We rent gait trainers to rehabilitation clinics, service them, and build our own equipment. We need a powered lower-limb exoskeleton: a worn frame that drives hips, knees and ankles, so that a patient with weak or limp legs can sit, stand up and walk under a therapist's eye. The patient balances on two forearm crutches. Arms, crutches and therapist help with standing up. The patient must not carry the weight of the frame.

Patients change every hour. Leg lengths must be set without tools; the hip width may take a key. Therapists steady the patient from behind and clip on an overhead tether. After a stop or a power failure no leg may fold. It must still be possible to free the joints on purpose with a flat battery, but never by one slip of a hand. Use is indoors, over the patient's own shoes, with daily wiping.

We are a small milling and turning shop. There is no money for moulds or casting tools, and our plastics supplier cannot make a piece larger than 380 × 284 × 380 mm.

| Target | Value |
|---|---|
| Output | 50 a year |
| Build cost | €25,000 at most |
| Patient | up to 80 kg; limp leg up to 13 kg, held straight out for a moment |
| Mass without crutches | 30 kg at most |
| Hip to knee | 390 to 470 mm |
| Knee to ankle | 390 to 450 mm |
| Clear width at the hips | 340 to 440 mm |
| Doorway, at the widest setting | 800 mm |
| Hip swing | 15° back, 90° forward |
| Knee bend | 0 to 100° |
| Hip and knee speed | 150°/s |
| Toe lift in swing | 10° |
| Voltage | 60 V DC at most |
| Session on one charge | 60 min |

# The design

**What the legs ask**

I size the drives for the limp leg held straight out. At the longest setting in the brief the 13 kg leg has its centre about 0.39 m from the hip: 13 × 9.81 × 0.39 = 50 N m. The frame's own leg, estimated at 7.9 kg and 0.60 m, adds 46. So the hip must give about 96 N m for a moment. Walking should need about a third of that.

The patient must not carry the frame, so it cannot hang from the trunk. It runs outside the legs and ends in plates under the shoes. At worst one foot takes the 80 kg patient and the whole frame, estimated at 26 kg: 106 × 9.81 = 1,040 N.

**A drive that fits through a door**

At 440 mm clear width, with 61 mm of drive on the inner side, each leg's middle plane lies 281 mm from the centre. Half a doorway leaves 119 mm outside it. A planetary gearmotor for this torque is typically near 200 mm long, so it loses. I take a flat frameless motor, 70 × 10, with a size 25 strain wave gear. The pod is 108 mm across and reaches 72 mm outward.

The ratio follows from speed and torque. The motor gives 0.75 N m rated and 2.1 peak at 3,500 rpm. At 50:1 and 70% efficiency the peak is 74 N m, too little. At 160:1 the joint turns at 131°/s, too slow. At 100:1 it gives 52 N m rated and 210°/s. The motor could reach 147 N m, but I limit the joint to 120; the gear allows 157.

Eight M6 screws at 14 N m clamp the flexspline between ground steel rings: 8 × 13 kN × 0.15 × 15 mm = about 230 N m by friction. One crossed roller bearing, 40 × 65 × 10, carries the joint. Two steel pillars in arc slots stop it about a degree past each end of its range.

Legs that must not fold need a hold without power. A worm gear would hold, but nobody could free it. A spring-applied 2 N m brake on the motor shaft holds 200 N m at the joint, more than the 157 that the gear allows. A 1.3 N m brake would be 9 mm slimmer, but two would hold only 260 N m, and a patient just off the seat who gives no help asks 262 of both knees. Freeing it takes a spring-return key in one hand and a guarded button in the other, one button for the hips and one for the knees. A 45 V reserve battery feeds that circuit when the main one is flat.

Both hips and both knees use the same drive. That serves the cost aim: one set of housings, hubs and shafts at 200 a year instead of two sets at 100.

**An ankle that need not push**

A third pair of these drives would put their mass and price at the feet. The ankle only has to lift the toes in swing and stand firm in stance, so a bought 24 V linear actuator behind the shank does it. It gives 400 N on a 62 mm lever, 25 N m upright and 20 with the toes right up. At 45 mm/s that is about 40°/s.

In stance its self-locking screw holds. The tip of the toe tread is just under 142 mm from the pivot, so 1,040 N there makes at most 147 N m, whatever the slope of the floor. At the 4° stance setting the lever is about 59 mm and the rod takes up to 2,490 N. If power fails in mid-swing with the toes right up, the lever is only 51 mm and the rod takes 2,880 N. A screw that holds 3,000 would leave 4%, so the actuator is one that locks at 4,500. Its 45 mm/s and 830 g are assumed; with so strong a lock it may prove heavier or slower. With the ankle locked the patient must roll over the foot, so the treads are bevelled 15° over the last 25 mm at toe and heel.

The screw stays locked without power, so the actuator's lower pin can be pulled by hand to free the ankle. A thumb screw beside the pin traps its head, and must be turned right out first.

**Legs that change length**

Round telescopes would turn, so I use rectangular drawn tube: 45 × 23 × 2 outside, 40 × 18 × 2 inside, in 6061. With the knee's peak of 120 N m the inner tube sees about 70 MPa nominal at an index hole (120,000 × 21.2 / 36,800), against a yield near 275. The locked ankle's 147 N m makes it about 85 in the shank, and the hole's edge sees over twice that at each step. Fatigue isn't shown: it must be worked out before release, and the inner tube's wall thickened if it falls short. A bronze liner and a bronze shoe guide it. A plunger sets steps of 10 mm, and screwing its knob home presses out the play. The thigh runs from 370 to 490 mm and the shank from 370 to 470. At the longest settings 70 mm of tube still overlaps in the thigh and 43 mm in the shank.

For width, each hip arm slides in a 37 × 29 crossbar behind the pelvis. A plain set screw would let the arm rock under hip torque. Instead a cap reaches through a window in the bar and squeezes the arm and the bar's rear wall against the back post's spine. Four M5 at 3 N m give 12 kN. The arm can rock only once this force has moved to opposite edges of its front and rear faces, 13 mm above and below the middle: 12 × 26 = about 310 N m, against 120.

**Holding the patient**

A corset, thigh cuffs, shin pads and foot straps hold the body. A cuff sits 258 mm below the hip, so peak torque presses it with 120 / 0.258 = 465 N. Its arm runs in a closed channel with a lid; walls and lid take the moments, and the knob only keeps the setting.

**Making fifty a year**

Mounts, links, hip arms and forks are milled from 7075, most in two set-ups. Drive housings are turned. The back plate, soles and pad shells are laser-cut and bent 5052. Thigh link, shank link, knee mount and outer tubes fit either leg, which halves their programs.

The covers come to 20 different shapes. At perhaps €10,000 a mould that is €200,000, or €4,000 a robot in the first year, so they are printed in PA12 and painted. The backpack shell has to fit the supplier's limit, so the battery hatch takes the chin under it. That leaves about 276 mm across and 373 high, against 284 and 380.

**Power and leads**

Thirteen lithium cells in series charge to 54.6 V. A 15 ohm braking resistor switches on at 57.3 V, to keep the supply under 60 when the motors feed back. One contact of the stop button opens the contactor; the other cuts brakes and gate supply. Each pod has its own driver board, so one 9 mm loom per joint is enough. The knee's loom hangs slack for the longest thigh and ends in a plug.

**Assembly and service**

Crossbar, posts and back plate come first. The hip arms slide in, and the drives, built on the bench, are bolted to them. Telescopes, knee drives, shank tubes, actuators and feet follow. Then come shells, cuffs, corset, electronics and backpack. Eight M2.5 screws, and a ninth at the hip, open a pod down to its board. Two M3 screws open the battery hatch.

**Check against the brief**

- Output and cost: not shown. Bought parts, prints and shop hours must be added up against €25,000 and fifty a year before release. One drive for four joints, the bought ankle actuator, shared leg pieces and printed covers serve the aim.
- 80 kg patient: 800 N on the soles is the design load; the ankle lock holds it on paper, at worst with 56% in hand, and a load test must confirm it.
- Limp leg: met, 96 N m against 120 peak. It is over the 52 N m rating, so only for a moment.
- Mass: estimated at 26.7 kg with crutches, against 30 without; to be weighed.
- Lengths: met, 370 to 490 and 370 to 470 mm for 390 to 470 and 390 to 450, without tools.
- Hip width: met, 302 to 442 mm for 340 to 440, with a key.
- Doorway: met, 2 × (245 + 37 + 72) = 708 mm over the pods, under 800.
- Hip swing: met, 17° back and 103° forward for 15 and 90.
- Knee: met, 120° for 100. With the thigh at 370 mm I expect cuff and calf strap to touch near 105°, and at 390 mm or less the knee stay limits the cuff's outward setting.
- Speed: met, 200°/s for 150.
- Toe lift: met, 15° for 10.
- Voltage: 54.6 V when charged. While braking it stays near 57.3 V up to 57.3² / 15 = 219 W; a quick sit-down on a full battery is to be tested.
- Session: to be tested. The battery holds 48 × 6 = 288 Wh, so the mean draw must stay under 288 W.
- No folding: met on paper only while both knees share the load. Just off the seat, a patient who gives no help asks 262 N m of both knees. Their brakes hold 2 × 200 = 400, though the gears allow only 2 × 157 = 314, so neither knee may take more than 60%. How they share it has to be worked out, and that pose tested. A knee freed on purpose sinks under the patient, perhaps at 10 to 40°/s; to be tested.
- Freeing the joints with a flat battery: met. Hips and knees are freed by key and button, the ankles by thumb screw and pin, with the weight off the foot. No single slip of a hand can turn the screw right out and then pull the pin.
- Therapist and tether: two handles, and rings of 2.5 kN on the back plate, which needs a load test.
- Own shoes: 114 mm is clear between the sole's tabs; the clinics must name their widest shoe.
- Daily wiping: paint, anodising and leather can be wiped, but the straps are fabric, and the pads and corset meet the patient with bare foam. A wipeable webbing, and a wipeable lining over the foam, have to be chosen and tried.

The drives do not lift an 80 kg patient alone. Some 89 kg above the knees, 0.3 m behind them, asks 262 N m, and both knees together give 240. The brief lets others help, so arms, crutches and therapist must make up at least the missing 22 N m; stronger drives would cost mass and width.

design.py (build123d, millimetres) builds the pieces and their assembly, and ends with product, the parts list, where each made piece names the folder of its shop programs. Its other words: bodies: what moves as one, the first standing still; joins: how the copies of a body hold; joints: a tree, each at 0 in the pose drawn; stops: copies that meet at the end of a range; loops: pins that close a linkage; couples: gears, screws, belts and cables; cables: drawn only; order: each copy with the way it comes from, and how far; show: about six seconds of the product at work; beside: lies by the product; carries: the load of its use; yearly: how many are made in a year; spec: the ratings, loads, sizes and flows of such a product; drives: what moves each axis; tools: tool points with their payload; balances: it walks, flies, swims or balances. Part 1 of 5:

FILE: design.py
"""Powered lower-limb exoskeleton for gait training: two legs with driven hip, knee and ankle, a pelvic frame, a corset and a backpack."""

import functools
import math
from collections import defaultdict, namedtuple

from build123d import *


UP, DOWN = (Align.CENTER, Align.CENTER, Align.MIN), (Align.CENTER, Align.CENTER, Align.MAX)
PX, NX, PY, NY, PZ, NZ = (1, 0, 0), (-1, 0, 0), (0, 1, 0), (0, -1, 0), (0, 0, 1), (0, 0, -1)


def at(x, y, z, way=PZ):
    """The place of a screw or hole: its z looks out of the work."""
    return Plane((x, y, z), x_dir=PY if abs(way[0]) > 0.99 else PX if way[0] == 0 else None, z_dir=way).location


def polar(radius, angle):
    return radius * math.cos(math.radians(angle)), radius * math.sin(math.radians(angle))


def circle_of(radius, count, z, start=0, way=PZ):
    return [at(*polar(radius, start + 360 * k / count), z, way) for k in range(count)]


# ---------------------------------------------------------------- Skeleton
LEG_X = 245  # middle plane of each leg's links
ANKLE_Z, SHANK, THIGH = 90, 410, 410
KNEE_Z = ANKLE_Z + SHANK
HIP_Z = KNEE_Z + THIGH
HIP_RANGE, KNEE_RANGE, ANKLE_RANGE = (-17, 103), (0, 120), (-22, 15)
THIGH_RANGE, SHANK_RANGE, WIDTH_RANGE = (-40, 80), (-40, 60), (-33, 37)  # set by hand
CUFF_RANGE, SHIN_RANGE = (-15, 15), (-43, 6)  # outward, set by hand

# ---------------------------------------------------------------- Threads: pitch, tap drill, clearance hole, cap head across and high, key
Thread = namedtuple("Thread", "pitch drill clear head high key")
THREAD = {2: Thread(0.4, 1.6, 2.4, 3.8, 2, 1.5), 2.5: Thread(0.45, 2.05, 2.9, 4.5, 2.5, 2), 3: Thread(0.5, 2.5, 3.4, 5.5, 3, 2.5), 4: Thread(0.7, 3.3, 4.5, 7, 4, 3),
          5: Thread(0.8, 4.2, 5.5, 8.5, 5, 4), 6: Thread(1, 5, 6.6, 10, 6, 5)}
BUTTON = {3: (5.7, 1.65, 2), 4: (7.6, 2.2, 2.5), 6: (10.5, 3.3, 4)}  # ISO 7380: head across and high, key
NUT = {4: (7, 3.2, 1.8), 6: (10, 5.2, 1.8)}  # ISO 10511: across flats, hexagon and collar high
SUNK = 2.24  # ISO 10642: head over thread
LEAD_IN, SLIP, PRESS, SEAT = 0.4, 0.02, 0.03, 0.01  # chamfer at fits; taken off a pilot; added to a pressed shaft; taken off a ball bearing's seat
DowelSlot = namedtuple("DowelSlot", "place wide long deep")  # of two dowels, one goes into a reamed hole and the other into a slot that points at it

# ---------------------------------------------------------------- Hip and knee drive. Its frame: x back, y up, z outward from the link's middle plane.
RATIO = 100
DISC_R = 47.5  # mount ring and output disc
MOUNT_Z, MOUNT_RIM = (-12, 5), 3  # the gear housing centres in the rim
ROLLER_BORE, ROLLER_OD, ROLLER_PITCH, ROLLER_Z = 40, 65, 52, (-7, 3)  # crossed roller bearing 40 x 65 x 10
FLANGE_GAP = 0.15  # the housing's flange stops short, so that the screws clamp the bearing's outer ring
SEAL_BORE, SEAL_OD, SEAL_W = 50, 58, 4  # lip seal 50 x 58 x 4
ORING_CORD, ORING_GROOVE_D, ORING_GROOVE_H = 1.5, 68.7, 1.05
# Ground clamp rings lie on both sides of the flexspline's boss, the lower one flat on the hub. The bearing's inner ring is bonded on the hub, whose face is cut flush with
# it within 0.01, and the ring's rim keeps it against the shoulder.
RING_D, RING_T, RING_RELIEF = 46, 2, 0.6  # the rim stands back from the diaphragm
FLEX_Z = ROLLER_Z[1] + RING_T
FLEX_D, FLEX_WALL, FLEX_BOSS, FLEX_BOSS_H, FLEX_BORE, FLEX_PCD = 63, 0.8, 40, 5.3, 20, 30  # strain wave cup set, size 25
SPLINE_D, SPLINE_W, SPLINE_PCD = 85, 10, 75
SPLINE_Z = FLEX_Z + 21.8
SPLINE_TOP = SPLINE_Z + SPLINE_W
WAVE_HUB, WAVE_BORE, WAVE_TOP = 25.1, 11, SPLINE_TOP + 5.2
KEY_W, KEY_L, KEY_DEPTH, KEY_Z = 4, 12, 2.5, 34.5  # DIN 6885 A 4 x 4 x 12
COLLAR_D, COLLAR_H = 90, 4.7  # both housings centre on the circular spline
MOTOR_D, MOTOR_GAP_D, MOTOR_BORE, MOTOR_STACK, WINDING_H, ROTOR_D = 70, 51, 40, 10, 5, 49.8  # frameless motor 70 x 10
STATOR_Z, CAN_D, CAN_TOP, CAN_FLOOR = 46, 86, 62, 40
ROTOR_Z = (STATOR_Z - 2, STATOR_Z + MOTOR_STACK + 2)
TOP_BEARING, TOP_BEARING_Z, TOP_BOSS_D, TOP_BOSS_Z = (12, 21, 5), 43.6, 32, 51  # 6801; a snap ring holds its outer ring and a spacer its inner, so that it locates the rotor
SNAP_GROOVE, SNAP_BORE, SNAP_Z, SPACER_D = 22, 18.5, TOP_BEARING_Z + TOP_BEARING[2], 14.5  # snap ring SB 21
LOW_BEARING, LOW_BEARING_Z, SPRING_GAP = (10, 19, 5), -12, 1  # 6800; a spring washer sets it against the top bearing
SHAFT_D, SHAFT_Z, CARRIER_Z = 10, (-45, 59.5), TOP_BOSS_Z + 1
CLIP_GROOVE, CLIP_W = 9.6, 1.1  # DIN 471 10 x 1
MAGNET_D, MAGNET_H = 6, 2.5  # magnetised across its diameter; the shaft round it is austenitic, and takes none of its field
LINK_Z, LINK_BOSS_D, LINK_BOSS_Z, SPIGOT_D, SPIGOT_H = (-23, -13), 46, -25, 22, 3
RIB_R, RIB_W, RIB_END = 30, 28, -55  # a rib as high as the boss runs from the encoder ring through the neck between the stop slots
STOP_R, STOP_D, STOP_SWING = 40, 8, 61  # pillars, and half the angle of the slots that they run in
CHEEK_R, CHEEK_Z = 46, (-32.5, -28.5)
BRAKE_D, BRAKE_H, BRAKE_BORE, BRAKE_FLAT = 56, 23, 8, 3
TRACK_D, READER_H = 56, 3.2  # absolute encoder ring and its reader
BOARD_T, DRIVER_R, CAP_SCREW_R = 1.6, 35.5, 40
HIP_CLOCK, KNEE_CLOCK = -sum(HIP_RANGE) / 2, sum(KNEE_RANGE) / 2  # the pillars stand square to the middle of the swing
HIP_TURN, KNEE_TURN = HIP_CLOCK + 60, KNEE_CLOCK - 60  # the bolts lie half a pitch from the pillars
LEAD_R, LEAD_HOLE = 49.5, 10.5  # where the brake and encoder leads pass the output disc; their plugs go through the hip mount
DRIVE_BOLTS = circle_of(SPLINE_PCD / 2, 12, ROLLER_Z[0], 15, NZ)
FLEX_SCREWS = circle_of(FLEX_PCD / 2, 8, FLEX_Z + FLEX_BOSS_H + RING_T)  # M6 at 14 N m: 230 N m by friction
LINK_SCREWS = circle_of(16.5, 8, -18.5, 22.5, NZ)
LINK_DOWEL = at(0, 20, LINK_Z[1], NZ)
STOPS = circle_of(STOP_R, 2, CHEEK_Z[0], 0, NZ)
BRAKE_SCREWS = circle_of(24, 3, CHEEK_Z[0] - BRAKE_H + 2, 30, NZ)
READER_SCREWS = [at(x, 32, CHEEK_Z[1] + BOARD_T) for x in (-11, 11)]
DRIVER_SCREWS = [at(*polar(CAP_SCREW_R, a), CAN_TOP + BOARD_T) for a in (22.5, 157.5, 202.5, 337.5)]
CAP_SCREWS = circle_of(CAP_SCREW_R, 8, CAN_TOP + 3)
BACK_SEAT = 2.5
BACK_SCREWS = circle_of(43, 4, CHEEK_Z[0] - BACK_SEAT, 45, NZ)

# ---------------------------------------------------------------- Pod shells and link covers, in the same frame
POD_R, POD_Z, POD_CORNER, POD_WALL = 54, (-37, 72), 22, 2.5
BOSS_R, BOSS_Z, BOSS_CORNER = 38, -61, 9  # the inner boss over the brake
HIP_SEAM, KNEE_SEAM, SLOT_Z, SEAM = -5, 0, LINK_BOSS_Z - 1, 0.3
HIP_SLOT, KNEE_SLOT = (130, 315), (245, 415)  # angles between which the link passes
NECK_END, NECK_Y, NECK_Z, NECK_CORNER, NECK_BLEND = 86, (33, 81), (-47, 16), 8, 12
HIP_LOOM, HIP_TIE_X = at(NECK_END, 41.1, 3, PX), 61  # a cable tie holds the loom to the arm
KNEE_NECK = [(30, -40, 23, 24), (50, -32.5, 23, 19), (66, -27, 23, 15.5), (83, -23, 23, 13.5)]  # height, front, rear, half width
PORT_ANGLE, PORT_R, PORT_Z, PORT_D, PORT_BOSS = 62, POD_R + 5, 37, 16, 28  # the loom's plug on the knee pod
PORT_FLAT, PORT_NOSE, PANEL_NUT_H = 7, 9, 4  # its socket comes from inside, a flat keeps it from turning, and its nut lies outside
KNEE_PORT = Rot(0, 0, PORT_ANGLE) * Pos(PORT_R, 0, PORT_Z) * Rot(0, 90, 0)
PLUG_L, BOOT_L, LOOM_D, LEAD_X = 20, 22, 9, 48.3  # in the boot the leads to shank, ankle and foot leave the loom
COVER_WALL, COVER_GAP = 2, 1.5
THIGH_COVER = [(-36, -46, 46, -28.5, 28.5, 12), (-213, -25.5, 25.5, -14.5, 14.5, 4)]  # height, front, rear, inside, outside, corner
SHANK_COVER = [(-36, -43, 31, -33.5, 25, 8), (-107, -23.5, 23.5, -14, 13, 4)]
THIGH_COVER_TIES = [at(x, y, -3, NZ) for x, y in ((-37, -58), (-33, -98), (-28, -142), (26.5, -165))]
SHANK_COVER_TIES = [at(x, y, -3, NZ) for x, y in ((-30, -62), (-24, -84))]
LOOM_WINDOWS = [(-67, 28), (-132, 42)]  # in the thigh cover's rear: height, length

# ---------------------------------------------------------------- Telescopes
Tube = namedtuple("Tube", "deep wide wall")
OUTER, INNER, TUBE_CORNER, TUBE_PLAY = Tube(45, 23, 2), Tube(40, 18, 2), 2, 0.2  # cold-drawn tube, within 0.1 and sharp inside; what fits it is cut to the measured lot
TONGUE_LEAD = 1.5
SENSOR, THIGH_SENSOR, SHANK_SENSOR = (12, 16, 3.5), at(-INNER.deep / 2, 59, 0, NX), at(INNER.deep / 2, -76, 0, PX) * Rot(0, 0, 90)  # inertial sensors
LOOM_GUIDE, GUIDE_BORE, GUIDE_L = at(29, -99, 0, PY), 10, 14  # the knee's loom slides through it when the thigh is set
JOG_Y, JOG_R = -56, 6  # the shank link steps over to the middle plane outside the pod
THIGH_TOP, THIGH_COLLAR = -57, -254  # from the hip
THIGH_NECK, THIGH_NECK_R = 39, 6.5  # between the thigh link's disc and its socket
SOCKET_X, SOCKET_Z, SOCKET_STEP, SOCKET_END, RELIEF_R, RELIEF_IN = (-28.5, 26.5), 17.7, -70, -85, 4.2, 3.4  # the thigh link's socket
SHANK_TOP, SHANK_TONGUE, SHANK_COLLAR = -64, -106, -194  # from the knee
KNEE_SHOULDER, KNEE_TONGUE = 52, 83
EYE_SHOULDER, EYE_TONGUE = 24, 66  # from the ankle
THIGH_SCREWS = [at(x, -75, SOCKET_Z) for x in (-10, 10)]  # their tips pin the bonded tube
KNEE_BOLTS = [at(x, y, INNER.wide / 2) for y in (61, 75) for x in (-9.5, 9.5)]
SHANK_SCREWS = [at(x, y, INNER.wide / 2) for y in (-78, -98) for x in (-9.5, 9.5)]
EYE_BOLTS = [at(x, y, OUTER.wide / 2) for y in (34, 57) for x in (-11.5, 11.5)]
THIGH_COVER_SCREWS = [at(x, -62, SOCKET_Z + 3) for x in (-14, 14)]
SHANK_COVER_SCREWS = [at(x, -60.5, 12) for x in (-14, 14)]
# A collar's frame: x across, y back, z from its cap along the outer tube.
COLLAR_T, CAP_T, LINER_T, LUG_W, LUG_TOP = 13, 2, 3, 19, 38.5
COLLAR_SIZE, SCALLOP_R = (34, 56), 4.5
SLEEVE_T = 2  # the shank's collar runs on down the tube as far as its lug, against the prying of the actuator
SLEEVE_ROOT, ROOT_LEDGE, LUG_CORNER = 3, 3.5, 7  # the actuator's wing reaches round behind the lug, which meets it with a round corner and a fillet at its foot
COLLAR_SCREWS = [at(x, y, -CAP_T, NZ) for x, y in ((-17, -16), (17, -16), (-17, 16), (17, 16), (0, -28), (0, 28))]
PLUNGER_D, PLUNGER_PITCH, PLUNGER_THREAD, PIN_D, PLUNGER_Z, INDEX_PITCH = 12, 1.5, 20.5, 6, 29, 10  # clamping index plunger M12 x 1.5
PLUNGER = at(0, INNER.deep / 2 + PLUNGER_THREAD, PLUNGER_Z, PY)  # its pin sets the length; screwed home by its knob, its nose presses the inner tube on liner and shoe
LUG_Y, KNOB_D, KNOB_FLUTES = PLUNGER.position.Y - 2, 34, 12
TICK_W, TICK_DEPTH, TICK_L = 1, 0.2, (12, 6)  # the scale on each inner tube is read at the collar's cap
SHOE_T, SHOE_SPIGOT, SHOE_PLAY = 3, 12, 0.2  # the inner tube's end runs on a shoe in the outer tube
LIMIT_Z = 8  # the screw whose tip runs in a slot of the inner tube

# ---------------------------------------------------------------- Ankle and foot: x outward, y back, z up from the pivot
FORK_W, FORK_R, FORK_FLOOR, FORK_BASE, FORK_EDGE, STEM_W, STEM_END, STEM_BLEND = 46, 21, -25, -37, 4, 19, -75, 4
AXLE_D, ANKLE_BEARING, FORK_PLAY, LIP_D = 12, (12, 22, 10, 7), 0.5, 19  # a spherical plain bearing GE 12 C in each cheek: bore, outside, width of the inner and the outer ring
BALL_D, RACE_D, AXLE_CAP = 18, 14.8, (25, 3.5, 2)  # the caps clamp the inner rings on the eye; cap: across, thick, step
BEARING_X, AXLE_X = OUTER.wide / 2 + ANKLE_BEARING[2] / 2, OUTER.wide / 2 + ANKLE_BEARING[2]  # the middle of each bearing, and its outer face
BEARING_FLOOR = BEARING_X - ANKLE_BEARING[3] / 2
ANKLE_STOPS = (1 - ANKLE_RANGE[0], -1 - ANKLE_RANGE[1])  # two flats of the eye meet the fork's floor, a degree beyond the range
BAR_T, FOOT_X = 10, -102
BAR_SCREWS = [at(0, y, STEM_END - BAR_T + 3, NZ) for y in (-13, 13)]
ROD_X, ROD_Y, ROD_LOW = 40, 62, -46.5  # the actuator's lower pin
ROD_LENGTH = SHANK + SHANK_COLLAR - COLLAR_T / 2 - ROD_LOW
ROD_D, ROD_EYE_W, ROD_STROKE, CLEVIS_W = 18, 14, (-30, 20), 32
PULL_HEAD, PULL_CATCH = (16, 7.4), at(ROD_X + CLEVIS_W / 2, ROD_Y, ROD_LOW - 15, PX)  # the lower pin's head, across and high, and the thumb screw whose knob traps it
GEARBOX, BARREL, ROD_MOTOR = (36, (-17, 50), (13, 67)), (28, 30, 219), (33, 33, 143)  # actuator: width, depth, height; motor: diameter, offset, top
# The heel lever is the foot of the stem: three M6 at 14 N m clamp it to the fork along the rod's force, so that the joint neither opens nor bears shear
LEVER_Z, LUG_R = (STEM_END, -58), 8
LEVER_SCREW = at(0, 0, STEM_END + THREAD[6].high + 0.5, NZ)
LEVER_DOWELS = [at(x, -6.5, LEVER_Z[1], NZ) for x in (-6, 6)]
LEVER_SLOT = DowelSlot(LEVER_DOWELS[1] * Rot(180, 0, 0), 3, 4, 4.8)  # both are pressed into the fork, and the lever goes on them
SOLE_T, SOLE_Y, SOLE_W, TAB_X, TAB_Y, TAB_H = 5, (-115, 95), 98, 62, -50, 28
SPINE_W, SPINE_Y = 40, (SOLE_Y[0] + 15, SOLE_Y[1] - 15)  # the foot bar runs on under toe and heel, and is screwed to the plate at both tips
SOLE_SCREWS = [(x, y) for y in (SPINE_Y[0] + 7, -50, 30, SPINE_Y[1] - 7) for x in (-13, 13)]
TREAD_T, TREAD_GAP = ANKLE_Z + STEM_END, 24
ROCKER_L, ROCKER_ANGLE = 25, 15  # toe and heel are bevelled: the wearer rolls over them while the ankle is locked
STANCE_ANKLE = 4
WEB_W, WEB_T, STRAP_SCREW_H = 38, 2, 20
TAPE_T = 2  # hook and loop, pressed shut

# ---------------------------------------------------------------- Cuffs. A band is a bent sheet: the sides of its outer face as (direction of the normal, distance),
# the radii between them, where it starts and ends along the first and the last side, and its thickness.
Band = namedtuple("Band", "sides radii start end thick")
COVER_T, SHELL_T, FOAM_T = 2, 3, 10
CUFF_X, CUFF_Y, CUFF_R, CUFF_Z, CUFF_H, CUFF_STRAP_Z = -139, -8, 82, -258, 110, -280
CUFF = Band([(a, CUFF_R) for a in (-45, 0, 45, 90, 135)], [50] * 4, -10, 10, COVER_T)
CUFF_PLATE_W, CUFF_PLATE_T, CUFF_PLATE_END = 24, 8, -48  # a bracket down the back of the shell, under the strap
STRAP_R, STRAP_BEND, STRAP_LAP = CUFF_R + WEB_T, 50 + WEB_T, TAPE_T + WEB_T
CUFF_STRAP = Band([(a, STRAP_R + (CUFF_PLATE_T - COVER_T) * (a == 90)) for a in range(-180, 180, 45)] + [(a, STRAP_R + STRAP_LAP) for a in (180, 225, 270)],
                  [STRAP_BEND] * 5 + [40, 40, STRAP_BEND] + [STRAP_BEND + STRAP_LAP] * 2, -10, 12, WEB_T)
CUFF_TAPE = Band([(a, STRAP_R + TAPE_T) for a in (180, 225, 270)], [STRAP_BEND + TAPE_T] * 2, -8, 4, TAPE_T)
CUFF_ARM_W, CUFF_ARM_T, CUFF_KNOB_X, CUFF_GROOVE = 20, 10, -42, 3
# The arm slides in a channel of the collar that a lid closes; the walls and the lid take the cuff's moments, and the knob only keeps the setting
CHANNEL_X, CHANNEL_WALL, CHANNEL_PLAY, LID_T = (-74, -30), 8, 0.1, 4
CHANNEL_W, CHANNEL_TOP = CUFF_ARM_W + 2 * (CHANNEL_PLAY + CHANNEL_WALL), COLLAR_T - CUFF_GROOVE + CUFF_ARM_T + CHANNEL_PLAY
CUFF_ARM_Y, CUFF_ARM_Z = CUFF_Y + CUFF_R + CUFF_ARM_W / 2, THIGH_COLLAR + COLLAR_T - CUFF_GROOVE
LID_PLACE = Pos(sum(CHANNEL_X) / 2, CUFF_ARM_Y, CHANNEL_TOP)
LID_SCREWS = [at(x, s * (CHANNEL_W - CHANNEL_WALL) / 2, LID_T) for x in (-16, 16) for s in (1, -1)]
CUFF_SEAT = CUFF_ARM_Z - CUFF_Z  # the arm's underside, over the cuff's middle
CUFF_SCREWS = [at(x, CUFF_R - COVER_T - SHELL_T, z, NY) for x in (-6.5, 6.5) for z in (-6, CUFF_PLATE_END + 8)]
CUFF_ARM_SCREWS = [at(x, CUFF_ARM_Y - CUFF_Y, CUFF_SEAT + CUFF_ARM_T) for x in (-6.5, 6.5)]
STAY_T, STAY_END = 10, -52
STAY_KNOB = at(STAY_END + 7, 9.25, STAY_T / 2)
SHIN_FRONT, SHIN_Z, SHIN_H, SHIN_BAR_Z = 92, -106, 112, -98
SHIN = Band([(190, 72), (228, 91), (270, SHIN_FRONT), (312, 91), (350, 72)], [30] * 4, 21, -21, COVER_T)
CALF_STRAP = Band([(-10, 72 + WEB_T), (45, 52), (90, 40), (135, 52), (190, 72 + STRAP_LAP), (228, 91 + STRAP_LAP)], [36] * 4 + [30 + STRAP_LAP], -42, 18, WEB_T)  # sewn at the outer end only
CALF_TAPE = Band([(190, 72 + TAPE_T), (228, 91 + TAPE_T)], [30 + TAPE_T], 23, 12, TAPE_T)
SHIN_PLATE, SHIN_BAR_H, SHIN_BAR_T, SHIN_ARM_T, SHIN_ROOT, SHIN_SLOT = (14, 12, 42), 20, 14, 12, 15, 76
SHIN_BAR_Y = COVER_T - SHIN_FRONT - SHIN_PLATE[1]
SHIN_SEAT = at(0, SHIN_BAR_Y, SHIN_BAR_Z - SHIN_Z, NY)
SHIN_SCREWS = [at(0, COVER_T + SHELL_T - SHIN_FRONT, SHIN_BAR_Z - SHIN_Z + z, PY) for z in (-15, 15)]
BINDING_W, BINDING_T, WELT_W = 8, 1.5, 3  # leather tape over the edges of the corset and the seams of the pads
SHIN_WELTS = [at(x, -SHIN_FRONT, 0, NY) for x in (-21, 21)]
CLEVIS = {6: at(-32, -94, SHIN_BAR_H / 2), 5: at(-23.5, -67, SHIN_BAR_H / 2)}  # a screw and a knob, by thread
INSTEP = [(a, 77) for a in (48, 90, 132)]  # over it the two halves of the foot strap close with hook and loop
LOOP_STRAP = Band([*INSTEP, (180, TAB_X + WEB_T)], [28] * 3, 0, -12.5, WEB_T)
HOOK_STRAP = Band([(0, TAB_X + WEB_T), *[(a, d + STRAP_LAP) for a, d in INSTEP]], [28 + STRAP_LAP] * 3, 12.5, 0, WEB_T)
INSTEP_TAPE = Band([(a, d + TAPE_T) for a, d in INSTEP], [28 + TAPE_T] * 2, 7, -7, TAPE_T)
SOLE = Band([(180, TAB_X), (270, 0), (360, TAB_X)], [2.5 * SOLE_T] * 2, -TAB_H, TAB_H, SOLE_T)

# ---------------------------------------------------------------- Pelvic frame and corset, in the product's frame
ARM_W, ARM_H, ARM_RISE, ARM_FRONT, ARM_TIP, ARM_EDGE = 22.6, 30.6, 61, 36, 40, 2
CROSSBAR, CROSSBAR_L, CROSSBAR_Y, CROSSBAR_Z, CROSSBAR_CORNER = Tube(37, 29, 3), 300, 135, HIP_Z + ARM_RISE, 3  # width setting
LAP_END, WIDTH_KNOB_X = 76, 52
LAP_SCREWS = [at(x, ARM_RISE + y, ARM_W / 2) for x in (44, 68) for y in (-7.5, 7.5)]
LAP_DOWELS = [at(56, ARM_RISE + y, 0) for y in (-7.5, 7.5)]
LAP_SLOT = DowelSlot(LAP_DOWELS[1] * Rot(0, 0, 90), 5, 6, 10.8)  # both are pressed into the arm, and the mount goes on them
NECK_SCREW = at(80, ARM_RISE, 14)
PLATE_X, PLATE_Y, PLATE_T, PLATE_Z, FLANGE_Y, FLANGE_TOP = 119, 130, 4, (994, 1270), 172, 1230
PLATE_BACK = PLATE_Y + PLATE_T
PLATE = Band([(180, PLATE_X), (270, -PLATE_Y), (360, PLATE_X)], [9] * 2, -FLANGE_Y, FLANGE_Y, PLATE_T)
POST_T, POST_RIM, POST_TOP, SIDE_Y = 10, 9, 1094, 149
POST_FOOT, POST_SPINE = 26, 15  # the foot runs along the crossbar, and a deep spine behind it takes the hip's torque up to the lug
POST_BOLTS = [at(PLATE_X + POST_T, SIDE_Y, z, PX) for z in (1006, 1029, 1052, 1075)]
POST_X = PLATE_X + POST_T / 2
# Each post's cap reaches through a window in the crossbar's front, and squeezes arm, crossbar and spine together: 300 N m with four screws of 3 kN (3 N m)
POST_CAP_H, POST_GAP, POST_PAD = 12, 1, (26, 24)
POST_WINDOW = (POST_PAD[1] + 0.4, POST_PAD[0] + 2)
FOOT_MIDDLE, POST_SCREW_PITCH = (POST_FOOT - POST_T) / 2, 14
POST_SCREWS = [at(-CROSSBAR.wide / 2 - POST_GAP - POST_CAP_H, s * (CROSSBAR.deep + POST_RIM) / 2, FOOT_MIDDLE + t * POST_SCREW_PITCH / 2, NX) for s in (1, -1) for t in (1, -1)]
FOOT_SCREW = at(7.5, CROSSBAR.deep / 2 + POST_RIM, 13.5, PY)  # its tip pegs the post to the crossbar while the cap is slack
HANDLE_D, HANDLE_WALL, HANDLE_R, HANDLE_Z, GRIP_D, GRIP_L = 16, 2, 24, 1126, 26, 82
HANDLE_FOOT, HANDLE_SCREW_Y = (30, 54, 6), 6  # welded on the tube's end, and screwed from inside
HANDLE = [(PLATE_X + HANDLE_FOOT[2], SIDE_Y, HANDLE_Z), (141, SIDE_Y, HANDLE_Z), (183, 182, 1180), (176, 245, 1071)]
HANDLE_SCREWS = [at(PLATE_X - PLATE_T, SIDE_Y + HANDLE_SCREW_Y, HANDLE_Z + z, NX) for z in (-19, 19)]
CORSET_X, CORSET_FRONT, CORSET_SEAM, CORSET_LOW, CORSET_HIGH, CORSET_SLOPE = 180, 150, 16, 999, 1212, 0.3
STIFFENER_T, BACK_FOAM_T, FLAP_FOAM_T = 4, 12, 8
CORSET = Band([(0, CORSET_X), (90, PLATE_Y), (180, CORSET_X)], [85] * 2, -8, 8, COVER_T)
FLAP_X = CORSET_X - COVER_T - WEB_T
BELLY = Band([(270, CORSET_FRONT), (360, FLAP_X)], [105], -70, CORSET_SEAM, COVER_T)
FLAP = Band([(180, FLAP_X), (270, CORSET_FRONT - COVER_T - FLAP_FOAM_T)], [105], -CORSET_SEAM, 10, COVER_T)
FLAP_Z, BELT_Z = (992, 1208), (1024, 1164)  # heights at y = 0
SIDE_WELT, BELLY_WELT = CORSET_HIGH - CORSET_LOW - 2, BELT_Z[1] - BELT_Z[0] - WEB_W - 2  # lengths
BUCKLE_X, BUCKLE_H, BUCKLE_BAR, BUCKLE_T = -20, 48, 21.5, 6
BELT_OUT = CORSET_FRONT + WEB_T
BELT_BACK = BELT_OUT + 0.6  # each belt goes round its buckle's bar and lies back on itself
LONG_BELT = Band([(90, -BELT_BACK), (135, -120), (90, -BELT_OUT - BUCKLE_T), (0, BUCKLE_X + BUCKLE_BAR), (-90, BELT_OUT), (0, FLAP_X + WEB_T)], [5, 3, 2, 2, 107], -48, CORSET_SEAM, WEB_T)
SHORT_BELT = Band([(180, FLAP_X + WEB_T), (270, BELT_OUT), (180, BUCKLE_BAR - BUCKLE_X), (90, -BELT_OUT - BUCKLE_T), (45, -148), (90, -BELT_BACK), (20, -189.75), (30, -189.5)], [107, 2, 2, 3, 5, 107.6, 6], -CORSET_SEAM, 62, WEB_T)
CORSET_INSIDE = PLATE_Y - COVER_T - STIFFENER_T
BUSH_D, BUSH_FLANGE = 8, (18, 2)  # the corset's screws clamp steel to metal, not the leather
CORSET_SCREWS = [at(x, CORSET_INSIDE - BUSH_FLANGE[1], z, NY) for x in (-55, 55) for z in (1025, 1126, 1215)]
RING_BOLTS = [at(x, PLATE_Y - 3, 1254, NY) for x in (-72, 72)]

# ---------------------------------------------------------------- Backpack
PACK_X, PACK_WALL, PACK_EDGE, PACK_FRONT = 132, 2.5, 38, PLATE_BACK
PACK_CUT = (-PACK_X - 8, PACK_X + 8)
PACK = [(95, 968), (358, 982, 102), (292, 1322, 45), (100, 1322, 108)]  # side outline: y, z, radius
REAR_Y, REAR_TOP, HATCH_Y, HATCH_Z, PACK_GAP, NOTCH = 276, 1296, 177, 1058, 0.6, (166, 1043)
CHIN_Z = 984  # under this the hatch reaches to the notch, so that the shell fits the printer
HUMP, HUMP_W, HUMP_BLEND, HUMP_SEAM = [(208, 1305), (228, 1345, 10), (271, 1359, 6), (284, 1299)], 48, 4, 8
STOP_BUTTON = Pos(0, 275.9, 1336.4) * Rot(-90 + math.degrees(math.atan2(HUMP[3][0] - HUMP[2][0], HUMP[2][1] - HUMP[3][1])), 0, 0)
STOP_DEPTH = 37  # to the ends of its terminals
TURRET_Y, TURRET = 180, [(1196, PACK_X - 3, 8), (1308, PACK_X - 16, 22)]  # height, x, radius
TURRET_CAP_H = 22
LOW_PACK_SCREWS, HIGH_PACK_SCREWS = ([at(s * PACK_X, SIDE_Y, z, (s, 0, 0)) for s in (1, -1)] for z in (1086, 1178))
REAR_SCREWS = [at(x, REAR_Y + 5, z, PY) for x in (10 - PACK_X, PACK_X - 10) for z in (1085, 1168, 1250)]
REAR_HOLE, REAR_HEAD_ROOM = 4, 6.5  # wide enough for the scatter of two prints over the 295 between the far screws
HATCH_SCREWS = [at(s * PACK_X, 185, 1040, (s, 0, 0)) for s in (1, -1)]
VENTS = [(267 - 7 * column, 1100 + 9 * row + 4.5 * (column % 2)) for column in range(3) for row in range(column, 6 - column % 2)]
HATCH_VENTS = [(x, z) for x in range(-48, 49, 12) for z in (1026, 1036, 1046)]
Panel = namedtuple("Panel", "y z wide")
MAIN_PANEL, RELEASE_PANEL, PANEL_H = Panel(315, 1150, 76), Panel(299, 1224, 136), 39
SWITCH, CHARGE = (at(x, MAIN_PANEL.y, MAIN_PANEL.z, PY) for x in (-19, 19))
RELEASE_KEY, *RELEASES = (at(x, RELEASE_PANEL.y, RELEASE_PANEL.z, PY) for x in (0, -48, 48))  # while one hand holds the key turned, a button frees the hips' brakes or the knees'
BATTERY, BATTERY_PAD, TRAY_W, TRAY_T, TRAY_Z = (170, 70, 57), (160, 32, 5), 166, 2, 993  # 13 x 2 cells 18650; the pad keeps them off the screw heads
PAD_PLACE, BATTERY_Y = at(0, PLATE_BACK + TRAY_T, 1026, PY), PLATE_BACK + TRAY_T + BATTERY_PAD[2]
TRAY = Band([(180, -PLATE_BACK), (270, -TRAY_Z), (360, BATTERY_Y + BATTERY[1] + TRAY_T + 0.3)], [4.5] * 2, -1042, TRAY_Z + 18, TRAY_T)
TRAY_SCREWS = [PAD_PLACE * Pos(x, y, 0) for x in (-70, 70) for y in (8, -8)]
BATTERY_TOP = TRAY_Z + TRAY_T + BATTERY[2]
BATTERY_PLACE = Pos(0, BATTERY_Y + BATTERY[1] / 2, TRAY_Z + TRAY_T)
BATTERY_PORT, PORT_SIZE, PORT_DEPTH, PLUG_OUT = at(45, BATTERY[1] / 2, 38, PY), (28, 12), 8, 16  # its plug faces the hatch
RESERVE, RESERVE_PLACE = (52, 92, 28), at(PACK_WALL - PACK_X, 224, 1222, PX)  # frees the brakes when the battery is flat or out
BATTERY_STRAP = Band([(90, BATTERY_TOP + WEB_T), (180, BATTERY[0] / 2 + WEB_T), (270, WEB_T - TRAY_Z), (360, BATTERY[0] / 2 + WEB_T), (450, BATTERY_TOP + 2 * WEB_T + 0.1)], [4] * 4, -30, 30, WEB_T)
Card = namedtuple("Card", "size holes")
POWER_BOARD = Card((104, 96), [(x, y) for x in (-47, 47) for y in (-43, 43)])
MAIN_BOARD = Card((96, 50), [(x, y) for x in (-43, 43) for y in (-20, 20)])
ANKLE_BOARD = Card((48, 42), [(-19, -16), (19, 16)])
# Where the leads meet the boards, in each board's frame.
DRIVER_PLUGS = {"loom": (26, 66.5), "ring": (28, 116), "brake": (28, 149), "sensor": (28, 12.5)}  # radius and angle; all lie flat and open outward, between the cap's bosses
PHASE_NOTCH = (16, -30.5)  # width and floor of the notch through which the motor's leads come up
PHASE_X, PHASE_Y, THERMISTOR_PLUG = (-15, 0, 15), -20.5, (26.5, -14.5)  # a plug for each phase and one for the windings' thermistor, which open toward the notch
POWER_PLUGS = {"battery": (-36, 15), "coil": (2, 16), "switch": (22, -40), "stop": (-5.5, -40), "release": (-28.5, -40), "resistor": (26, 17.5), "reserve": (-45, -29), "main": (46, -20), "ankles": [(45, 2), (45, 16)],
               "looms": [(x, 42) for x in (33, 11, -11, -33)]}
SIGNAL_PLUG = (-5, -9)  # from each loom's power plug
MAIN_PLUGS = {"power": (-42, 0), "ankles": [(-27, 19), (25, 19)], "radio": (37, 6)}
ANKLE_PLUGS = {"main": (0, -16), "motor": (-16, 14), "supply": (-4, 14), "sensors": (9, 16)}
STANDOFF_H = 16
BOARDS = [("Power board", POWER_BOARD, -54, 1193), ("Main board", MAIN_BOARD, 56, 1216), ("Ankle board", ANKLE_BOARD, 29, 1165), ("Ankle board", ANKLE_BOARD, 81, 1165)]
CONTACTOR, FUSE, EAR_PITCH, EAR_T = at(-55, PLATE_BACK, 1093, PY), at(55, PLATE_BACK, 1093, PY), 56, 4
FUSE_WAYS = {"drives": 10, "logic": 0, "charge": -10}
RESISTOR, RESISTOR_SIZE, RESISTOR_FLANGE = at(0, PLATE_BACK, 1106, PY), (29, 50, 15), 2.5  # the braking resistor; the back plate is its heat sink
RESISTOR_HOLES = [at(s * 10.7, s * 19.85, RESISTOR_FLANGE) for s in (1, -1)]
TIE_EYE, TIE_BUNDLE = (17.6, 12.8), 2 * LOOM_D  # from the looms' middle to the screw of their cable tie, and to the plate
LOOM_TIE = at(97.5, PLATE_BACK + TIE_EYE[1], 1063)
ANTENNA = at(PACK_X - PACK_WALL, 225, 1235, NX)


# ---------------------------------------------------------------- Crutches
CRUTCH_GRIP, CRUTCH_ARM, CRUTCH_BEND, CRUTCH_JOINT, CRUTCH_D = 872, 232, 26, 280, 22
CRUTCHES = [Pos(351, -332, 4) * Rot(-9, -5, -4), Pos(-173, -476, 4) * Rot(-10, 2, 22)]

# ================================================================ Features

def outline(points, plane=Plane.XY):
    """A sketch through (x, y) or (x, y, corner radius)."""
    with BuildSketch(plane) as sketch:
        Polygon(*[p[:2] for p in points], align=None)
        for x, y, radius in (p for p in points if len(p) > 2):
            fillet(sketch.vertices().sort_by_distance((x, y, 0))[0], radius)
    return sketch.sketch


def half_section(points):
    """What is revolved about z: (radius, z) or (radius, z, chamfer)."""
    with BuildSketch(Plane.XZ) as sketch:
        Polygon(*[p[:2] for p in points], align=None)
        for r, z, size in (p for p in points if len(p) > 2):
            chamfer(sketch.vertices().sort_by_distance((r, z, 0))[0], size)
    return sketch.sketch


def block(x, y, z, mode=Mode.ADD):
    with Locations((min(x), min(y), min(z))):
        Box(abs(x[1] - x[0]), abs(y[1] - y[0]), abs(z[1] - z[0]), align=Align.MIN, mode=mode)


def rod(d, z, places=(Location(),), mode=Mode.ADD):
    with Locations(*places), Locations((0, 0, min(z))):
        Cylinder(d / 2, abs(z[1] - z[0]), align=UP, mode=mode)


def drill(places, d, depth=60, above=0):
    rod(d, (-depth, above), places, Mode.SUBTRACT)


def counterbore(places, size, depth=60, above=20):
    """A clearance hole, and room for the cap head above the face that it bears on."""
    drill(places, THREAD[size].clear, depth)
    drill(places, THREAD[size].head + 0.5, 0, above)


def countersink(places, d, top, start=0):
    with Locations(*places), Locations((0, 0, -start)):
        Cone(d / 2, top / 2, (top - d) / 2, align=DOWN, mode=Mode.SUBTRACT)


def blind(places, d, start, depth):
    """A drilled hole that ends in the drill's point."""
    rod(d, (-start - depth, -start), places, Mode.SUBTRACT)
    with Locations(*places), Locations((0, 0, -start - depth)):
        Cone(0, d / 2, d / 2 / math.tan(math.radians(70)), align=DOWN, mode=Mode.SUBTRACT)


def tap(places, size, start, depth):
    """A blind thread that begins start under the screw's head."""
    rod(size, (-start - depth, -start), places, Mode.SUBTRACT)
    blind(places, THREAD[size].drill, start, depth + 2 * THREAD[size].pitch)


def slot(place, length, width, depth, above=0):
    """A slot along the place's x, of this length between its centres."""
    with BuildSketch(Plane(place).offset(above)) as sketch:
        SlotCenterToCenter(length, width)
    extrude(sketch.sketch, -depth - above, mode=Mode.SUBTRACT)


def dowel_slot(place, wide, long, deep):
    slot(place, long - wide, wide, deep)


def turned_by(angle, places):
    return [Rot(0, 0, angle) * p for p in places]


def under(places, depth):
    """Where the nuts of these screws stand."""
    return [p * Pos(0, 0, -depth) * Rot(180, 0, 0) for p in places]


def other_hand(piece):
    with BuildPart() as twin:
        add(piece)
        mirror(about=Plane.YZ, mode=Mode.REPLACE)
    return twin.part


def inside(band, depth, thick, **changes):
    """The layer that lies depth under a band's outer face."""
    turns = [b[0] - a[0] for a, b in zip(band.sides, band.sides[1:])]
    return band._replace(sides=[(a, d - depth) for a, d in band.sides], radii=[r - math.copysign(depth, t) for r, t in zip(band.radii, turns)], thick=thick, **changes)


Leg = namedtuple("Leg", "start normal length radius turn")


def along(leg, share):
    """The point and the normal's direction at this share of a leg."""
    if not leg.turn:
        return leg.start + Vector(polar(leg.length * share, leg.normal + 90)), leg.normal
    radius, normal = math.copysign(leg.radius, leg.turn), leg.normal + leg.turn * share
    return leg.start - Vector(polar(radius, leg.normal)) + Vector(polar(radius, normal)), normal


def legs(band):
    """The flats and bends of a band's middle surface, in turn."""
    middle = inside(band, band.thick / 2, 0)
    normal, distance = middle.sides[0]
    here, found = Vector(polar(distance, normal)) + Vector(polar(band.start, normal + 90)), []
    for (following, distance), radius in zip(middle.sides[1:], middle.radii):
        turn = following - normal
        to_corner = (distance - here.dot(Vector(polar(1, following)))) / math.sin(math.radians(turn))
        found.append(Leg(here, normal, to_corner - radius * math.tan(math.radians(abs(turn) / 2)), 0, 0))
        found.append(Leg(along(found[-1], 1)[0], normal, radius * math.radians(abs(turn)), radius, turn))
        here, normal = along(found[-1], 1)
    return found + [Leg(here, normal, band.end - here.dot(Vector(polar(1, normal + 90))), 0, 0)]


def band_section(band, z=0):
    def face(leg, share, side):
        point, normal = along(leg, share)
        return point + Vector(polar(side * band.thick / 2, normal))

    run = legs(band)
    with BuildSketch(Plane.XY.offset(z)) as sketch:
        with BuildLine():
            for leg, side in ((leg, side) for leg in run for side in (1, -1)):
                if leg.turn:
                    ThreePointArc(*[face(leg, share, side) for share in (0, 0.5, 1)])
                else:
                    Line(face(leg, 0, side), face(leg, 1, side))
            Line(face(run[0], 0, 1), face(run[0], 0, -1))
            Line(face(run[-1], 1, 1), face(run[-1], 1, -1))
        make_face()
    return sketch.sketch


def corners_of(piece, band, ends=(0, -1)):
    """The short edges at the corners of a band's ends."""
    run = legs(band)
    tips = [along(run[end], -end)[0] for end in ends]
    return [e for e in piece.edges() if abs(e.length - band.thick) < 0.01 and any(math.hypot(e.center().X - t.X, e.center().Y - t.Y) < 0.01 for t in tips)]


def level_band(band, width, corner=0, holes=(), hole_d=0):
    with BuildPart() as piece:
        extrude(band_section(band, -width / 2), width)
        if corner:
            fillet(corners_of(piece, band), corner)
        if holes:
            drill(holes, hole_d, 15, 15)
    return piece.part


def sloping_band(band, low, high):
    """A band whose edges follow the heights low(y) and high(y)."""
    def across(leg, share):
        point, normal = along(leg, share)
        bottom, top = low(point.Y), high(point.Y)
        return Plane((point.X, point.Y, (bottom + top) / 2), x_dir=Vector(polar(1, normal)), z_dir=Vector(polar(1, normal - 90))) * Face.make_rect(band.thick, top - bottom)

    with BuildPart() as piece:
        for leg in legs(band):
            count = 8 if leg.turn else 1
            loft([across(leg, k / count) for k in range(count + 1)])
    return piece.part


# ================================================================ Hip and knee drive

def mount_features(clock, turn):
    """What both mounts carry: seal and bearing seats, the rim for the gear housing, the bolt circle and the seats of the stop pillars."""
    rim = MOUNT_Z[1] + MOUNT_RIM
    rod(2 * DISC_R, (MOUNT_Z[0], rim))
    revolve(half_section([(0, MOUNT_Z[0]), (SEAL_OD / 2 + LEAD_IN, MOUNT_Z[0]), (SEAL_OD / 2, MOUNT_Z[0] + LEAD_IN), (SEAL_OD / 2, ROLLER_Z[0]), (ROLLER_OD / 2, ROLLER_Z[0]),
                          (ROLLER_OD / 2, MOUNT_Z[1] - ORING_GROOVE_H - LEAD_IN), (ROLLER_OD / 2 + LEAD_IN, MOUNT_Z[1] - ORING_GROOVE_H),
                          (ORING_GROOVE_D / 2, MOUNT_Z[1] - ORING_GROOVE_H), (ORING_GROOVE_D / 2, MOUNT_Z[1]), (SPLINE_D / 2, MOUNT_Z[1]), (SPLINE_D / 2, rim - LEAD_IN),
                          (SPLINE_D / 2 + LEAD_IN, rim), (0, rim)]), Axis.Z, mode=Mode.SUBTRACT)
    counterbore(turned_by(turn, DRIVE_BOLTS), 4)
    seats = [p for angle in clock for p in turned_by(angle, STOPS)]
    drill(seats, 4)
    drill(seats, STOP_D, ROLLER_Z[0] - CHEEK_Z[0])
    countersink(seats, STOP_D, STOP_D + 2 * LEAD_IN, MOUNT_Z[0] - CHEEK_Z[0])


def tongue_of(tube):
    """Half the depth and half the width of what plugs into a tube."""
    return (tube.deep - TUBE_PLAY) / 2 - tube.wall, (tube.wide - TUBE_PLAY) / 2 - tube.wall


def tongue_plan(half, root, tip):
    """The corners of its tip lead it into the tube."""
    lead = tip + math.copysign(TONGUE_LEAD, root - tip)
    return outline([(-half, root), (-half, lead), (TONGUE_LEAD - half, tip), (half - TONGUE_LEAD, tip), (half, lead), (half, root)])


def racket(half, end):
    """A disc with an arm that runs along y to end."""
    with BuildSketch() as sketch:
        Circle(DISC_R)
        with Locations((0, end / 2)):
            Rectangle(2 * half, abs(end))
        fillet([v for v in sketch.vertices() if abs(abs(v.X) - half) < 0.01 and abs(v.Y) < DISC_R], 9)
    return sketch.sketch

@functools.cache
def make_left_hip_mount():
    low, high = ARM_RISE - ARM_H / 2, ARM_RISE + ARM_H / 2
    with BuildPart() as mount:
        with BuildSketch(Plane.XY.offset(MOUNT_Z[0])) as web:
            Circle(DISC_R)
            add(outline([polar(DISC_R - 0.5, 30), (49, low, 7), (LAP_END, low, 2), (LAP_END, high, 2), (26, high, 20), polar(DISC_R - 0.5, 120), (0, 0)]))
            fillet([v for v in web.vertices() if abs(math.hypot(v.X, v.Y) - DISC_R) < 0.01 and v.Y > 1], 9)
        extrude(amount=-MOUNT_Z[0])
        mount_features([HIP_CLOCK], HIP_TURN)
        drill(LAP_SCREWS, 6)
        drill(LAP_DOWELS[:1], LAP_SLOT.wide)
        dowel_slot(*LAP_SLOT)
        drill([at(*polar(DISC_R + LEAD_HOLE / 2 + 0.5, HIP_CLOCK + 90), 0)], LEAD_HOLE)
    return mount.part


def make_right_hip_mount():
    return other_hand(make_left_hip_mount())


def make_knee_mount():
    half, thick = tongue_of(INNER)
    with BuildPart() as mount:
        extrude(Pos(0, 0, MOUNT_Z[0]) * racket(half, KNEE_SHOULDER), thick - MOUNT_Z[0])
        extrude(tongue_plan(half, KNEE_SHOULDER, KNEE_TONGUE), thick, both=True)
        mount_features([KNEE_CLOCK, -KNEE_CLOCK], KNEE_TURN)  # seats for either leg
        drill(KNEE_BOLTS, THREAD[6].clear)
    return mount.part


def make_output_hub():
    seat, floor, face = (LOW_BEARING[1] + SLIP) / 2, LOW_BEARING_Z + LOW_BEARING[2] + SPRING_GAP, ROLLER_Z[1]
    with BuildPart() as hub:
        revolve(half_section([(seat, LINK_Z[1] - SPIGOT_H, LEAD_IN), ((SPIGOT_D - SLIP) / 2, LINK_Z[1] - SPIGOT_H, LEAD_IN), ((SPIGOT_D - SLIP) / 2, LINK_Z[1]),
                              (SEAL_BORE / 2, LINK_Z[1], LEAD_IN), (SEAL_BORE / 2, ROLLER_Z[0], 0.8), ((ROLLER_BORE - SLIP) / 2, ROLLER_Z[0]), ((ROLLER_BORE - SLIP) / 2, face, LEAD_IN),
                              ((FLEX_BORE - SLIP) / 2, face), ((FLEX_BORE - SLIP) / 2, FLEX_Z + 4, LEAD_IN), (7.5, FLEX_Z + 4), (7.5, floor), (seat, floor)]), Axis.Z)
        tap(FLEX_SCREWS, 6, FLEX_SCREWS[0].position.Z - face, 8.2)
        tap(LINK_SCREWS, 5, LINK_Z[1] - LINK_SCREWS[0].position.Z, 7.5)
        blind([LINK_DOWEL], 3, 0, 4.8)
    return hub.part


def make_clamp_ring():
    with BuildPart() as ring:
        rod(RING_D, (0, RING_T - RING_RELIEF))
        rod(FLEX_BOSS, (0, RING_T))
        Hole(FLEX_BORE / 2 + 0.1)
        drill(FLEX_SCREWS, THREAD[6].clear)
    return ring.part


def make_gear_housing():
    room, top, spigot, pilot, flange = FLEX_D / 2 + 0.8, SPLINE_Z + COLLAR_H, ROLLER_OD / 2 - 0.1, (SPLINE_D - SLIP) / 2, MOUNT_Z[1] + FLANGE_GAP
    with BuildPart() as housing:
        revolve(half_section([(SEAL_OD / 2, ROLLER_Z[1]), (spigot, ROLLER_Z[1], LEAD_IN), (spigot, flange), (pilot, flange, LEAD_IN),
                              (pilot, SPLINE_Z - 6), (COLLAR_D / 2, SPLINE_Z - 3.5), (COLLAR_D / 2, top, LEAD_IN), ((SPLINE_D + SLIP) / 2, top, LEAD_IN), ((SPLINE_D + SLIP) / 2, SPLINE_Z),
                              (room, SPLINE_Z), (room, 4 + room - SEAL_OD / 2), (SEAL_OD / 2, 4)]), Axis.Z)
        drill(DRIVE_BOLTS, THREAD[4].clear)
    return housing.part


def make_motor_housing():
    low, coil_room = SPLINE_TOP - COLLAR_H, MOTOR_D / 2 - 1
    with BuildPart() as housing:
        revolve(half_section([((SPLINE_D + SLIP) / 2, low, LEAD_IN), (COLLAR_D / 2, low, LEAD_IN), (COLLAR_D / 2, CAN_FLOOR), (CAN_D / 2, CAN_FLOOR + 2), (CAN_D / 2, CAN_TOP, 0.8),
                              (MOTOR_D / 2 + 0.03, CAN_TOP, LEAD_IN), (MOTOR_D / 2 + 0.03, STATOR_Z), (coil_room, STATOR_Z), (coil_room, CAN_FLOOR), (TOP_BOSS_D / 2, CAN_FLOOR),
                              (TOP_BOSS_D / 2, TOP_BOSS_Z), ((TOP_BEARING[1] - SEAT) / 2, TOP_BOSS_Z, LEAD_IN), ((TOP_BEARING[1] - SEAT) / 2, TOP_BEARING_Z), (9, TOP_BEARING_Z), (9, WAVE_TOP + 0.5),
                              (13.5, WAVE_TOP + 0.5), (13.5, CAN_FLOOR - 2), (33, CAN_FLOOR - 2), (33, SPLINE_TOP), ((SPLINE_D + SLIP) / 2, SPLINE_TOP)]), Axis.Z)
        rod(SNAP_GROOVE, (SNAP_Z, SNAP_Z + CLIP_W), mode=Mode.SUBTRACT)
        tap(DRIVE_BOLTS, 4, SPLINE_TOP - ROLLER_Z[0], 7.5)
        tap(CAP_SCREWS, 2.5, 3, 7.5)
        tap(DRIVER_SCREWS, 2.5, BOARD_T, 7.5)
    return housing.part


def make_motor_shaft():
    r, bearing_top, brake_top = SHAFT_D / 2, TOP_BEARING_Z + TOP_BEARING[2], CHEEK_Z[0] + 0.5
    grooves = [p for top in (LOW_BEARING_Z, SPLINE_Z) for p in ((r, top - CLIP_W), (CLIP_GROOVE / 2, top - CLIP_W), (CLIP_GROOVE / 2, top), (r, top))]
    with BuildPart() as shaft:
        revolve(half_section([(0, SHAFT_Z[0]), ((BRAKE_BORE - SLIP) / 2, SHAFT_Z[0], LEAD_IN), ((BRAKE_BORE - SLIP) / 2, brake_top), (r, brake_top, LEAD_IN), *grooves[:-1],
                              ((WAVE_BORE - SLIP) / 2, SPLINE_Z, 0.3), ((WAVE_BORE - SLIP) / 2, WAVE_TOP), (TOP_BEARING[0] / 2, WAVE_TOP), (TOP_BEARING[0] / 2, bearing_top), (7, bearing_top),
                              (7, CARRIER_Z), (r + PRESS / 2, CARRIER_Z), (r + PRESS / 2, SHAFT_Z[1], LEAD_IN), (0, SHAFT_Z[1])]), Axis.Z)
        drill([at(0, 0, SHAFT_Z[1])], MAGNET_D + 0.05, MAGNET_H)
        slot(at(0, WAVE_BORE / 2, KEY_Z, PY) * Rot(0, 0, 90), KEY_L - KEY_W, KEY_W, KEY_DEPTH)
        block((-r, r), (BRAKE_FLAT - SLIP, r), (SHAFT_Z[0], brake_top - 0.5), Mode.SUBTRACT)  # drives the brake disc
    return shaft.part


def make_shaft_spacer():
    return ring_of(TOP_BEARING[0] + 0.1, SPACER_D, (0, TOP_BEARING_Z - WAVE_TOP))


def make_rotor_carrier():
    seat = (MOTOR_BORE - 0.04) / 2
    with BuildPart() as carrier:
        revolve(half_section([(TOP_BOSS_D / 2 + 1.5, ROTOR_Z[0]), (seat, ROTOR_Z[0], LEAD_IN), (seat, ROTOR_Z[1]), (seat + 2, ROTOR_Z[1]), (seat + 2, SHAFT_Z[1]), (SHAFT_D / 2, SHAFT_Z[1]),
                              (SHAFT_D / 2, CARRIER_Z, LEAD_IN), (TOP_BOSS_D / 2 + 1.5, CARRIER_Z)]), Axis.Z)
    return carrier.part


def make_stop_pillar():
    r, length = (STOP_D + PRESS) / 2, ROLLER_Z[0] - CHEEK_Z[1]
    with BuildPart() as pillar:
        revolve(half_section([(2.15, 0), (r, 0), (r, length, LEAD_IN), (2.15, length)]), Axis.Z)
    return pillar.part


def make_brake_cheek():
    with BuildPart() as cheek:
        with BuildSketch(Plane.XY.offset(CHEEK_Z[0])):
            Circle(CHEEK_R)
            Circle(7, mode=Mode.SUBTRACT)
            with Locations((0, CHEEK_R)):
                RectangleRounded(12, 22, 3, mode=Mode.SUBTRACT)  # way of the brake and encoder lead
        extrude(amount=CHEEK_Z[1] - CHEEK_Z[0])
        drill(STOPS, THREAD[4].clear)
        countersink(STOPS, 4, 4 * SUNK)
        drill(BRAKE_SCREWS, 3)
        drill(READER_SCREWS, 2)
        drill(BACK_SCREWS, 2.5)
    return cheek.part


def output_link(plan):
    """The disc on the drive's hub, with its rib and the slots of the hard stops."""
    with BuildPart() as link:
        extrude(Pos(0, 0, LINK_Z[0]) * plan, LINK_Z[1] - LINK_Z[0])
        with BuildSketch(Plane.XY.offset(LINK_BOSS_Z)):
            Rectangle(RIB_W, -RIB_END, align=(Align.CENTER, Align.MAX))
            Circle(RIB_R, mode=Mode.SUBTRACT)
            Circle(LINK_BOSS_D / 2 - 0.03)
        extrude(amount=LINK_Z[0] - LINK_BOSS_Z)
        with BuildSketch(Plane.XY.offset(LINK_BOSS_Z)):
            for middle in (0, 180):
                SlotArc(Edge.make_three_point_arc(*[polar(STOP_R, middle + k * STOP_SWING) for k in (-1, 0, 1)]), STOP_D + 0.6)
        extrude(amount=LINK_Z[1] - LINK_BOSS_Z, mode=Mode.SUBTRACT)
        hub = [at(0, 0, LINK_Z[1])]
        drill(hub, SHAFT_D + 4)
        drill(hub, SPIGOT_D, SPIGOT_H + 0.3)
        countersink(hub, SPIGOT_D, SPIGOT_D + 2 * LEAD_IN)
        counterbore(LINK_SCREWS, 5, 10)
        drill([LINK_DOWEL], 3, 0, 20)
    return link.part


def make_thigh_link():
    """Its socket goes round the outer tube, so that the inner tube runs up through it."""
    half, deep, wide = THIGH_NECK / 2, OUTER.deep + TUBE_PLAY, OUTER.wide + TUBE_PLAY
    with BuildSketch() as plan:
        add(racket(half, SOCKET_STEP))
        add(outline([(SOCKET_X[0], THIGH_TOP), (SOCKET_X[0], SOCKET_STEP), (SOCKET_X[1], SOCKET_STEP), (SOCKET_X[1], THIGH_TOP)]))
        fillet([v for v in plan.vertices() if abs(abs(v.X) - half) < 0.01 and abs(v.Y - THIGH_TOP) < 0.01], THIGH_NECK_R)
    with BuildPart() as link:
        add(output_link(plan.sketch))
        block(SOCKET_X, (SOCKET_END, THIGH_TOP), (-SOCKET_Z, SOCKET_Z))
        with BuildSketch(Plane.XZ.offset(-THIGH_TOP)):
            RectangleRounded(deep, wide, TUBE_CORNER)
            with GridLocations(deep - 2 * RELIEF_IN, wide - 2 * RELIEF_IN, 2, 2):
                Circle(RELIEF_R)  # room for the cutter; the adhesive fills it
        extrude(amount=THIGH_TOP - SOCKET_END, mode=Mode.SUBTRACT)
        drill(THIGH_SCREWS, 5, SOCKET_Z)
        drill(THIGH_COVER_SCREWS, 2.5, SOCKET_Z)
    return link.part


def make_shank_link():
    """It steps over to the middle plane, where its tongue carries the inner tube."""
    half, thick = tongue_of(INNER)
    with BuildPart() as link:
        add(output_link(racket(half, SHANK_TOP)))
        extrude(outline([(JOG_Y + JOG_R + 0.2, LINK_Z[1] - 1), (JOG_Y + JOG_R + 0.2, LINK_Z[1]), (JOG_Y, LINK_Z[1], JOG_R), (JOG_Y, INNER.wide / 2), (SHANK_TOP, INNER.wide / 2), (SHANK_TOP, LINK_Z[1] - 1)], Plane.YZ),
                half, both=True)
        extrude(tongue_plan(half, SHANK_TOP, SHANK_TONGUE), thick, both=True)
        drill(SHANK_SCREWS, THREAD[6].clear)
        tap(SHANK_COVER_SCREWS, 2.5, 3, 6)
    return link.part


def driver_outline():
    with BuildSketch() as sketch:
        Circle(DRIVER_R)
        for screw in DRIVER_SCREWS:
            x, y, _ = screw.position
            with Locations(Rot(0, 0, math.degrees(math.atan2(y, x))) * Pos(CAP_SCREW_R - 5, 0)):
                SlotCenterToCenter(10, 7)
        fillet([v for v in sketch.vertices() if abs(math.hypot(v.X, v.Y) - DRIVER_R) < 0.01 and abs(v.Y) > 1], 1.5)
        with Locations((0, PHASE_NOTCH[1])):
            RectangleRounded(PHASE_NOTCH[0], 10, 1.5, align=(Align.CENTER, Align.MAX), mode=Mode.SUBTRACT)
    return sketch.sketch


def make_driver_board():
    with BuildPart() as board:
        extrude(driver_outline(), BOARD_T)
        drill(DRIVER_SCREWS, 2.7, 70)
    return board.part


# ================================================================ Pod shells

def barrel(wall):
    with BuildPart() as body:
        revolve(outline([(0, POD_Z[0] + wall), (POD_R - wall, POD_Z[0] + wall, 8 - wall), (POD_R - wall, POD_Z[1] - wall, POD_CORNER - wall), (0, POD_Z[1] - wall)], Plane.XZ), Axis.Z)
    return body.part


def inner_boss(wall, rise):
    """The cover of the brake; at the knee it runs up to the top of the pod."""
    with BuildPart() as boss:
        with BuildSketch(Plane.XY.offset(BOSS_Z + wall)):
            if rise:
                with Locations((0, rise / 2)):
                    SlotCenterToCenter(rise, 2 * (BOSS_R - wall), rotation=90)
            else:
                Circle(BOSS_R - wall)
        extrude(amount=30)
        fillet(boss.edges().group_by(Axis.Z)[0], BOSS_CORNER - wall)
    return boss.part


def hip_neck(wall):
    low, high, end = NECK_Y[0] + wall, NECK_Y[1] - wall, NECK_END - wall
    with BuildPart() as neck:
        side = [(end, low), (end, high), (-3 + wall / 2, high, 72 - wall), (-55 + 1.4 * wall, 16, 14 - wall), (10, -18, 14), (53 - wall, low, 12 + wall)]
        extrude(outline(side, Plane.XY.offset(NECK_Z[0] + wall)), NECK_Z[1] - NECK_Z[0] - 2 * wall)
        fillet([e for face in neck.faces().filter_by(Plane.XY) for e in face.edges() if e.center().X < end - 0.1], NECK_CORNER - wall)
    return neck.part


def knee_neck(wall):
    with BuildPart() as neck:
        for y, front, rear, half in KNEE_NECK:
            with BuildSketch(Plane.XZ.offset(-y - (y == KNEE_NECK[-1][0]) * bool(wall))):
                with Locations(((front + rear) / 2, 0)):
                    RectangleRounded(rear - front - 2 * wall, 2 * (half - wall), 2 + POD_WALL - wall)
        loft()
    return neck.part


def blended(first, second, radius):
    """Two bodies, with a fillet where they meet."""
    with BuildPart() as both:
        add([first, second])
        if radius:
            fillet([e for e in both.edges() if all(p.shell().distance_to(e @ t) < 1e-3 for p in (first, second) for t in (0.3, 0.7))], radius)
    return both.part
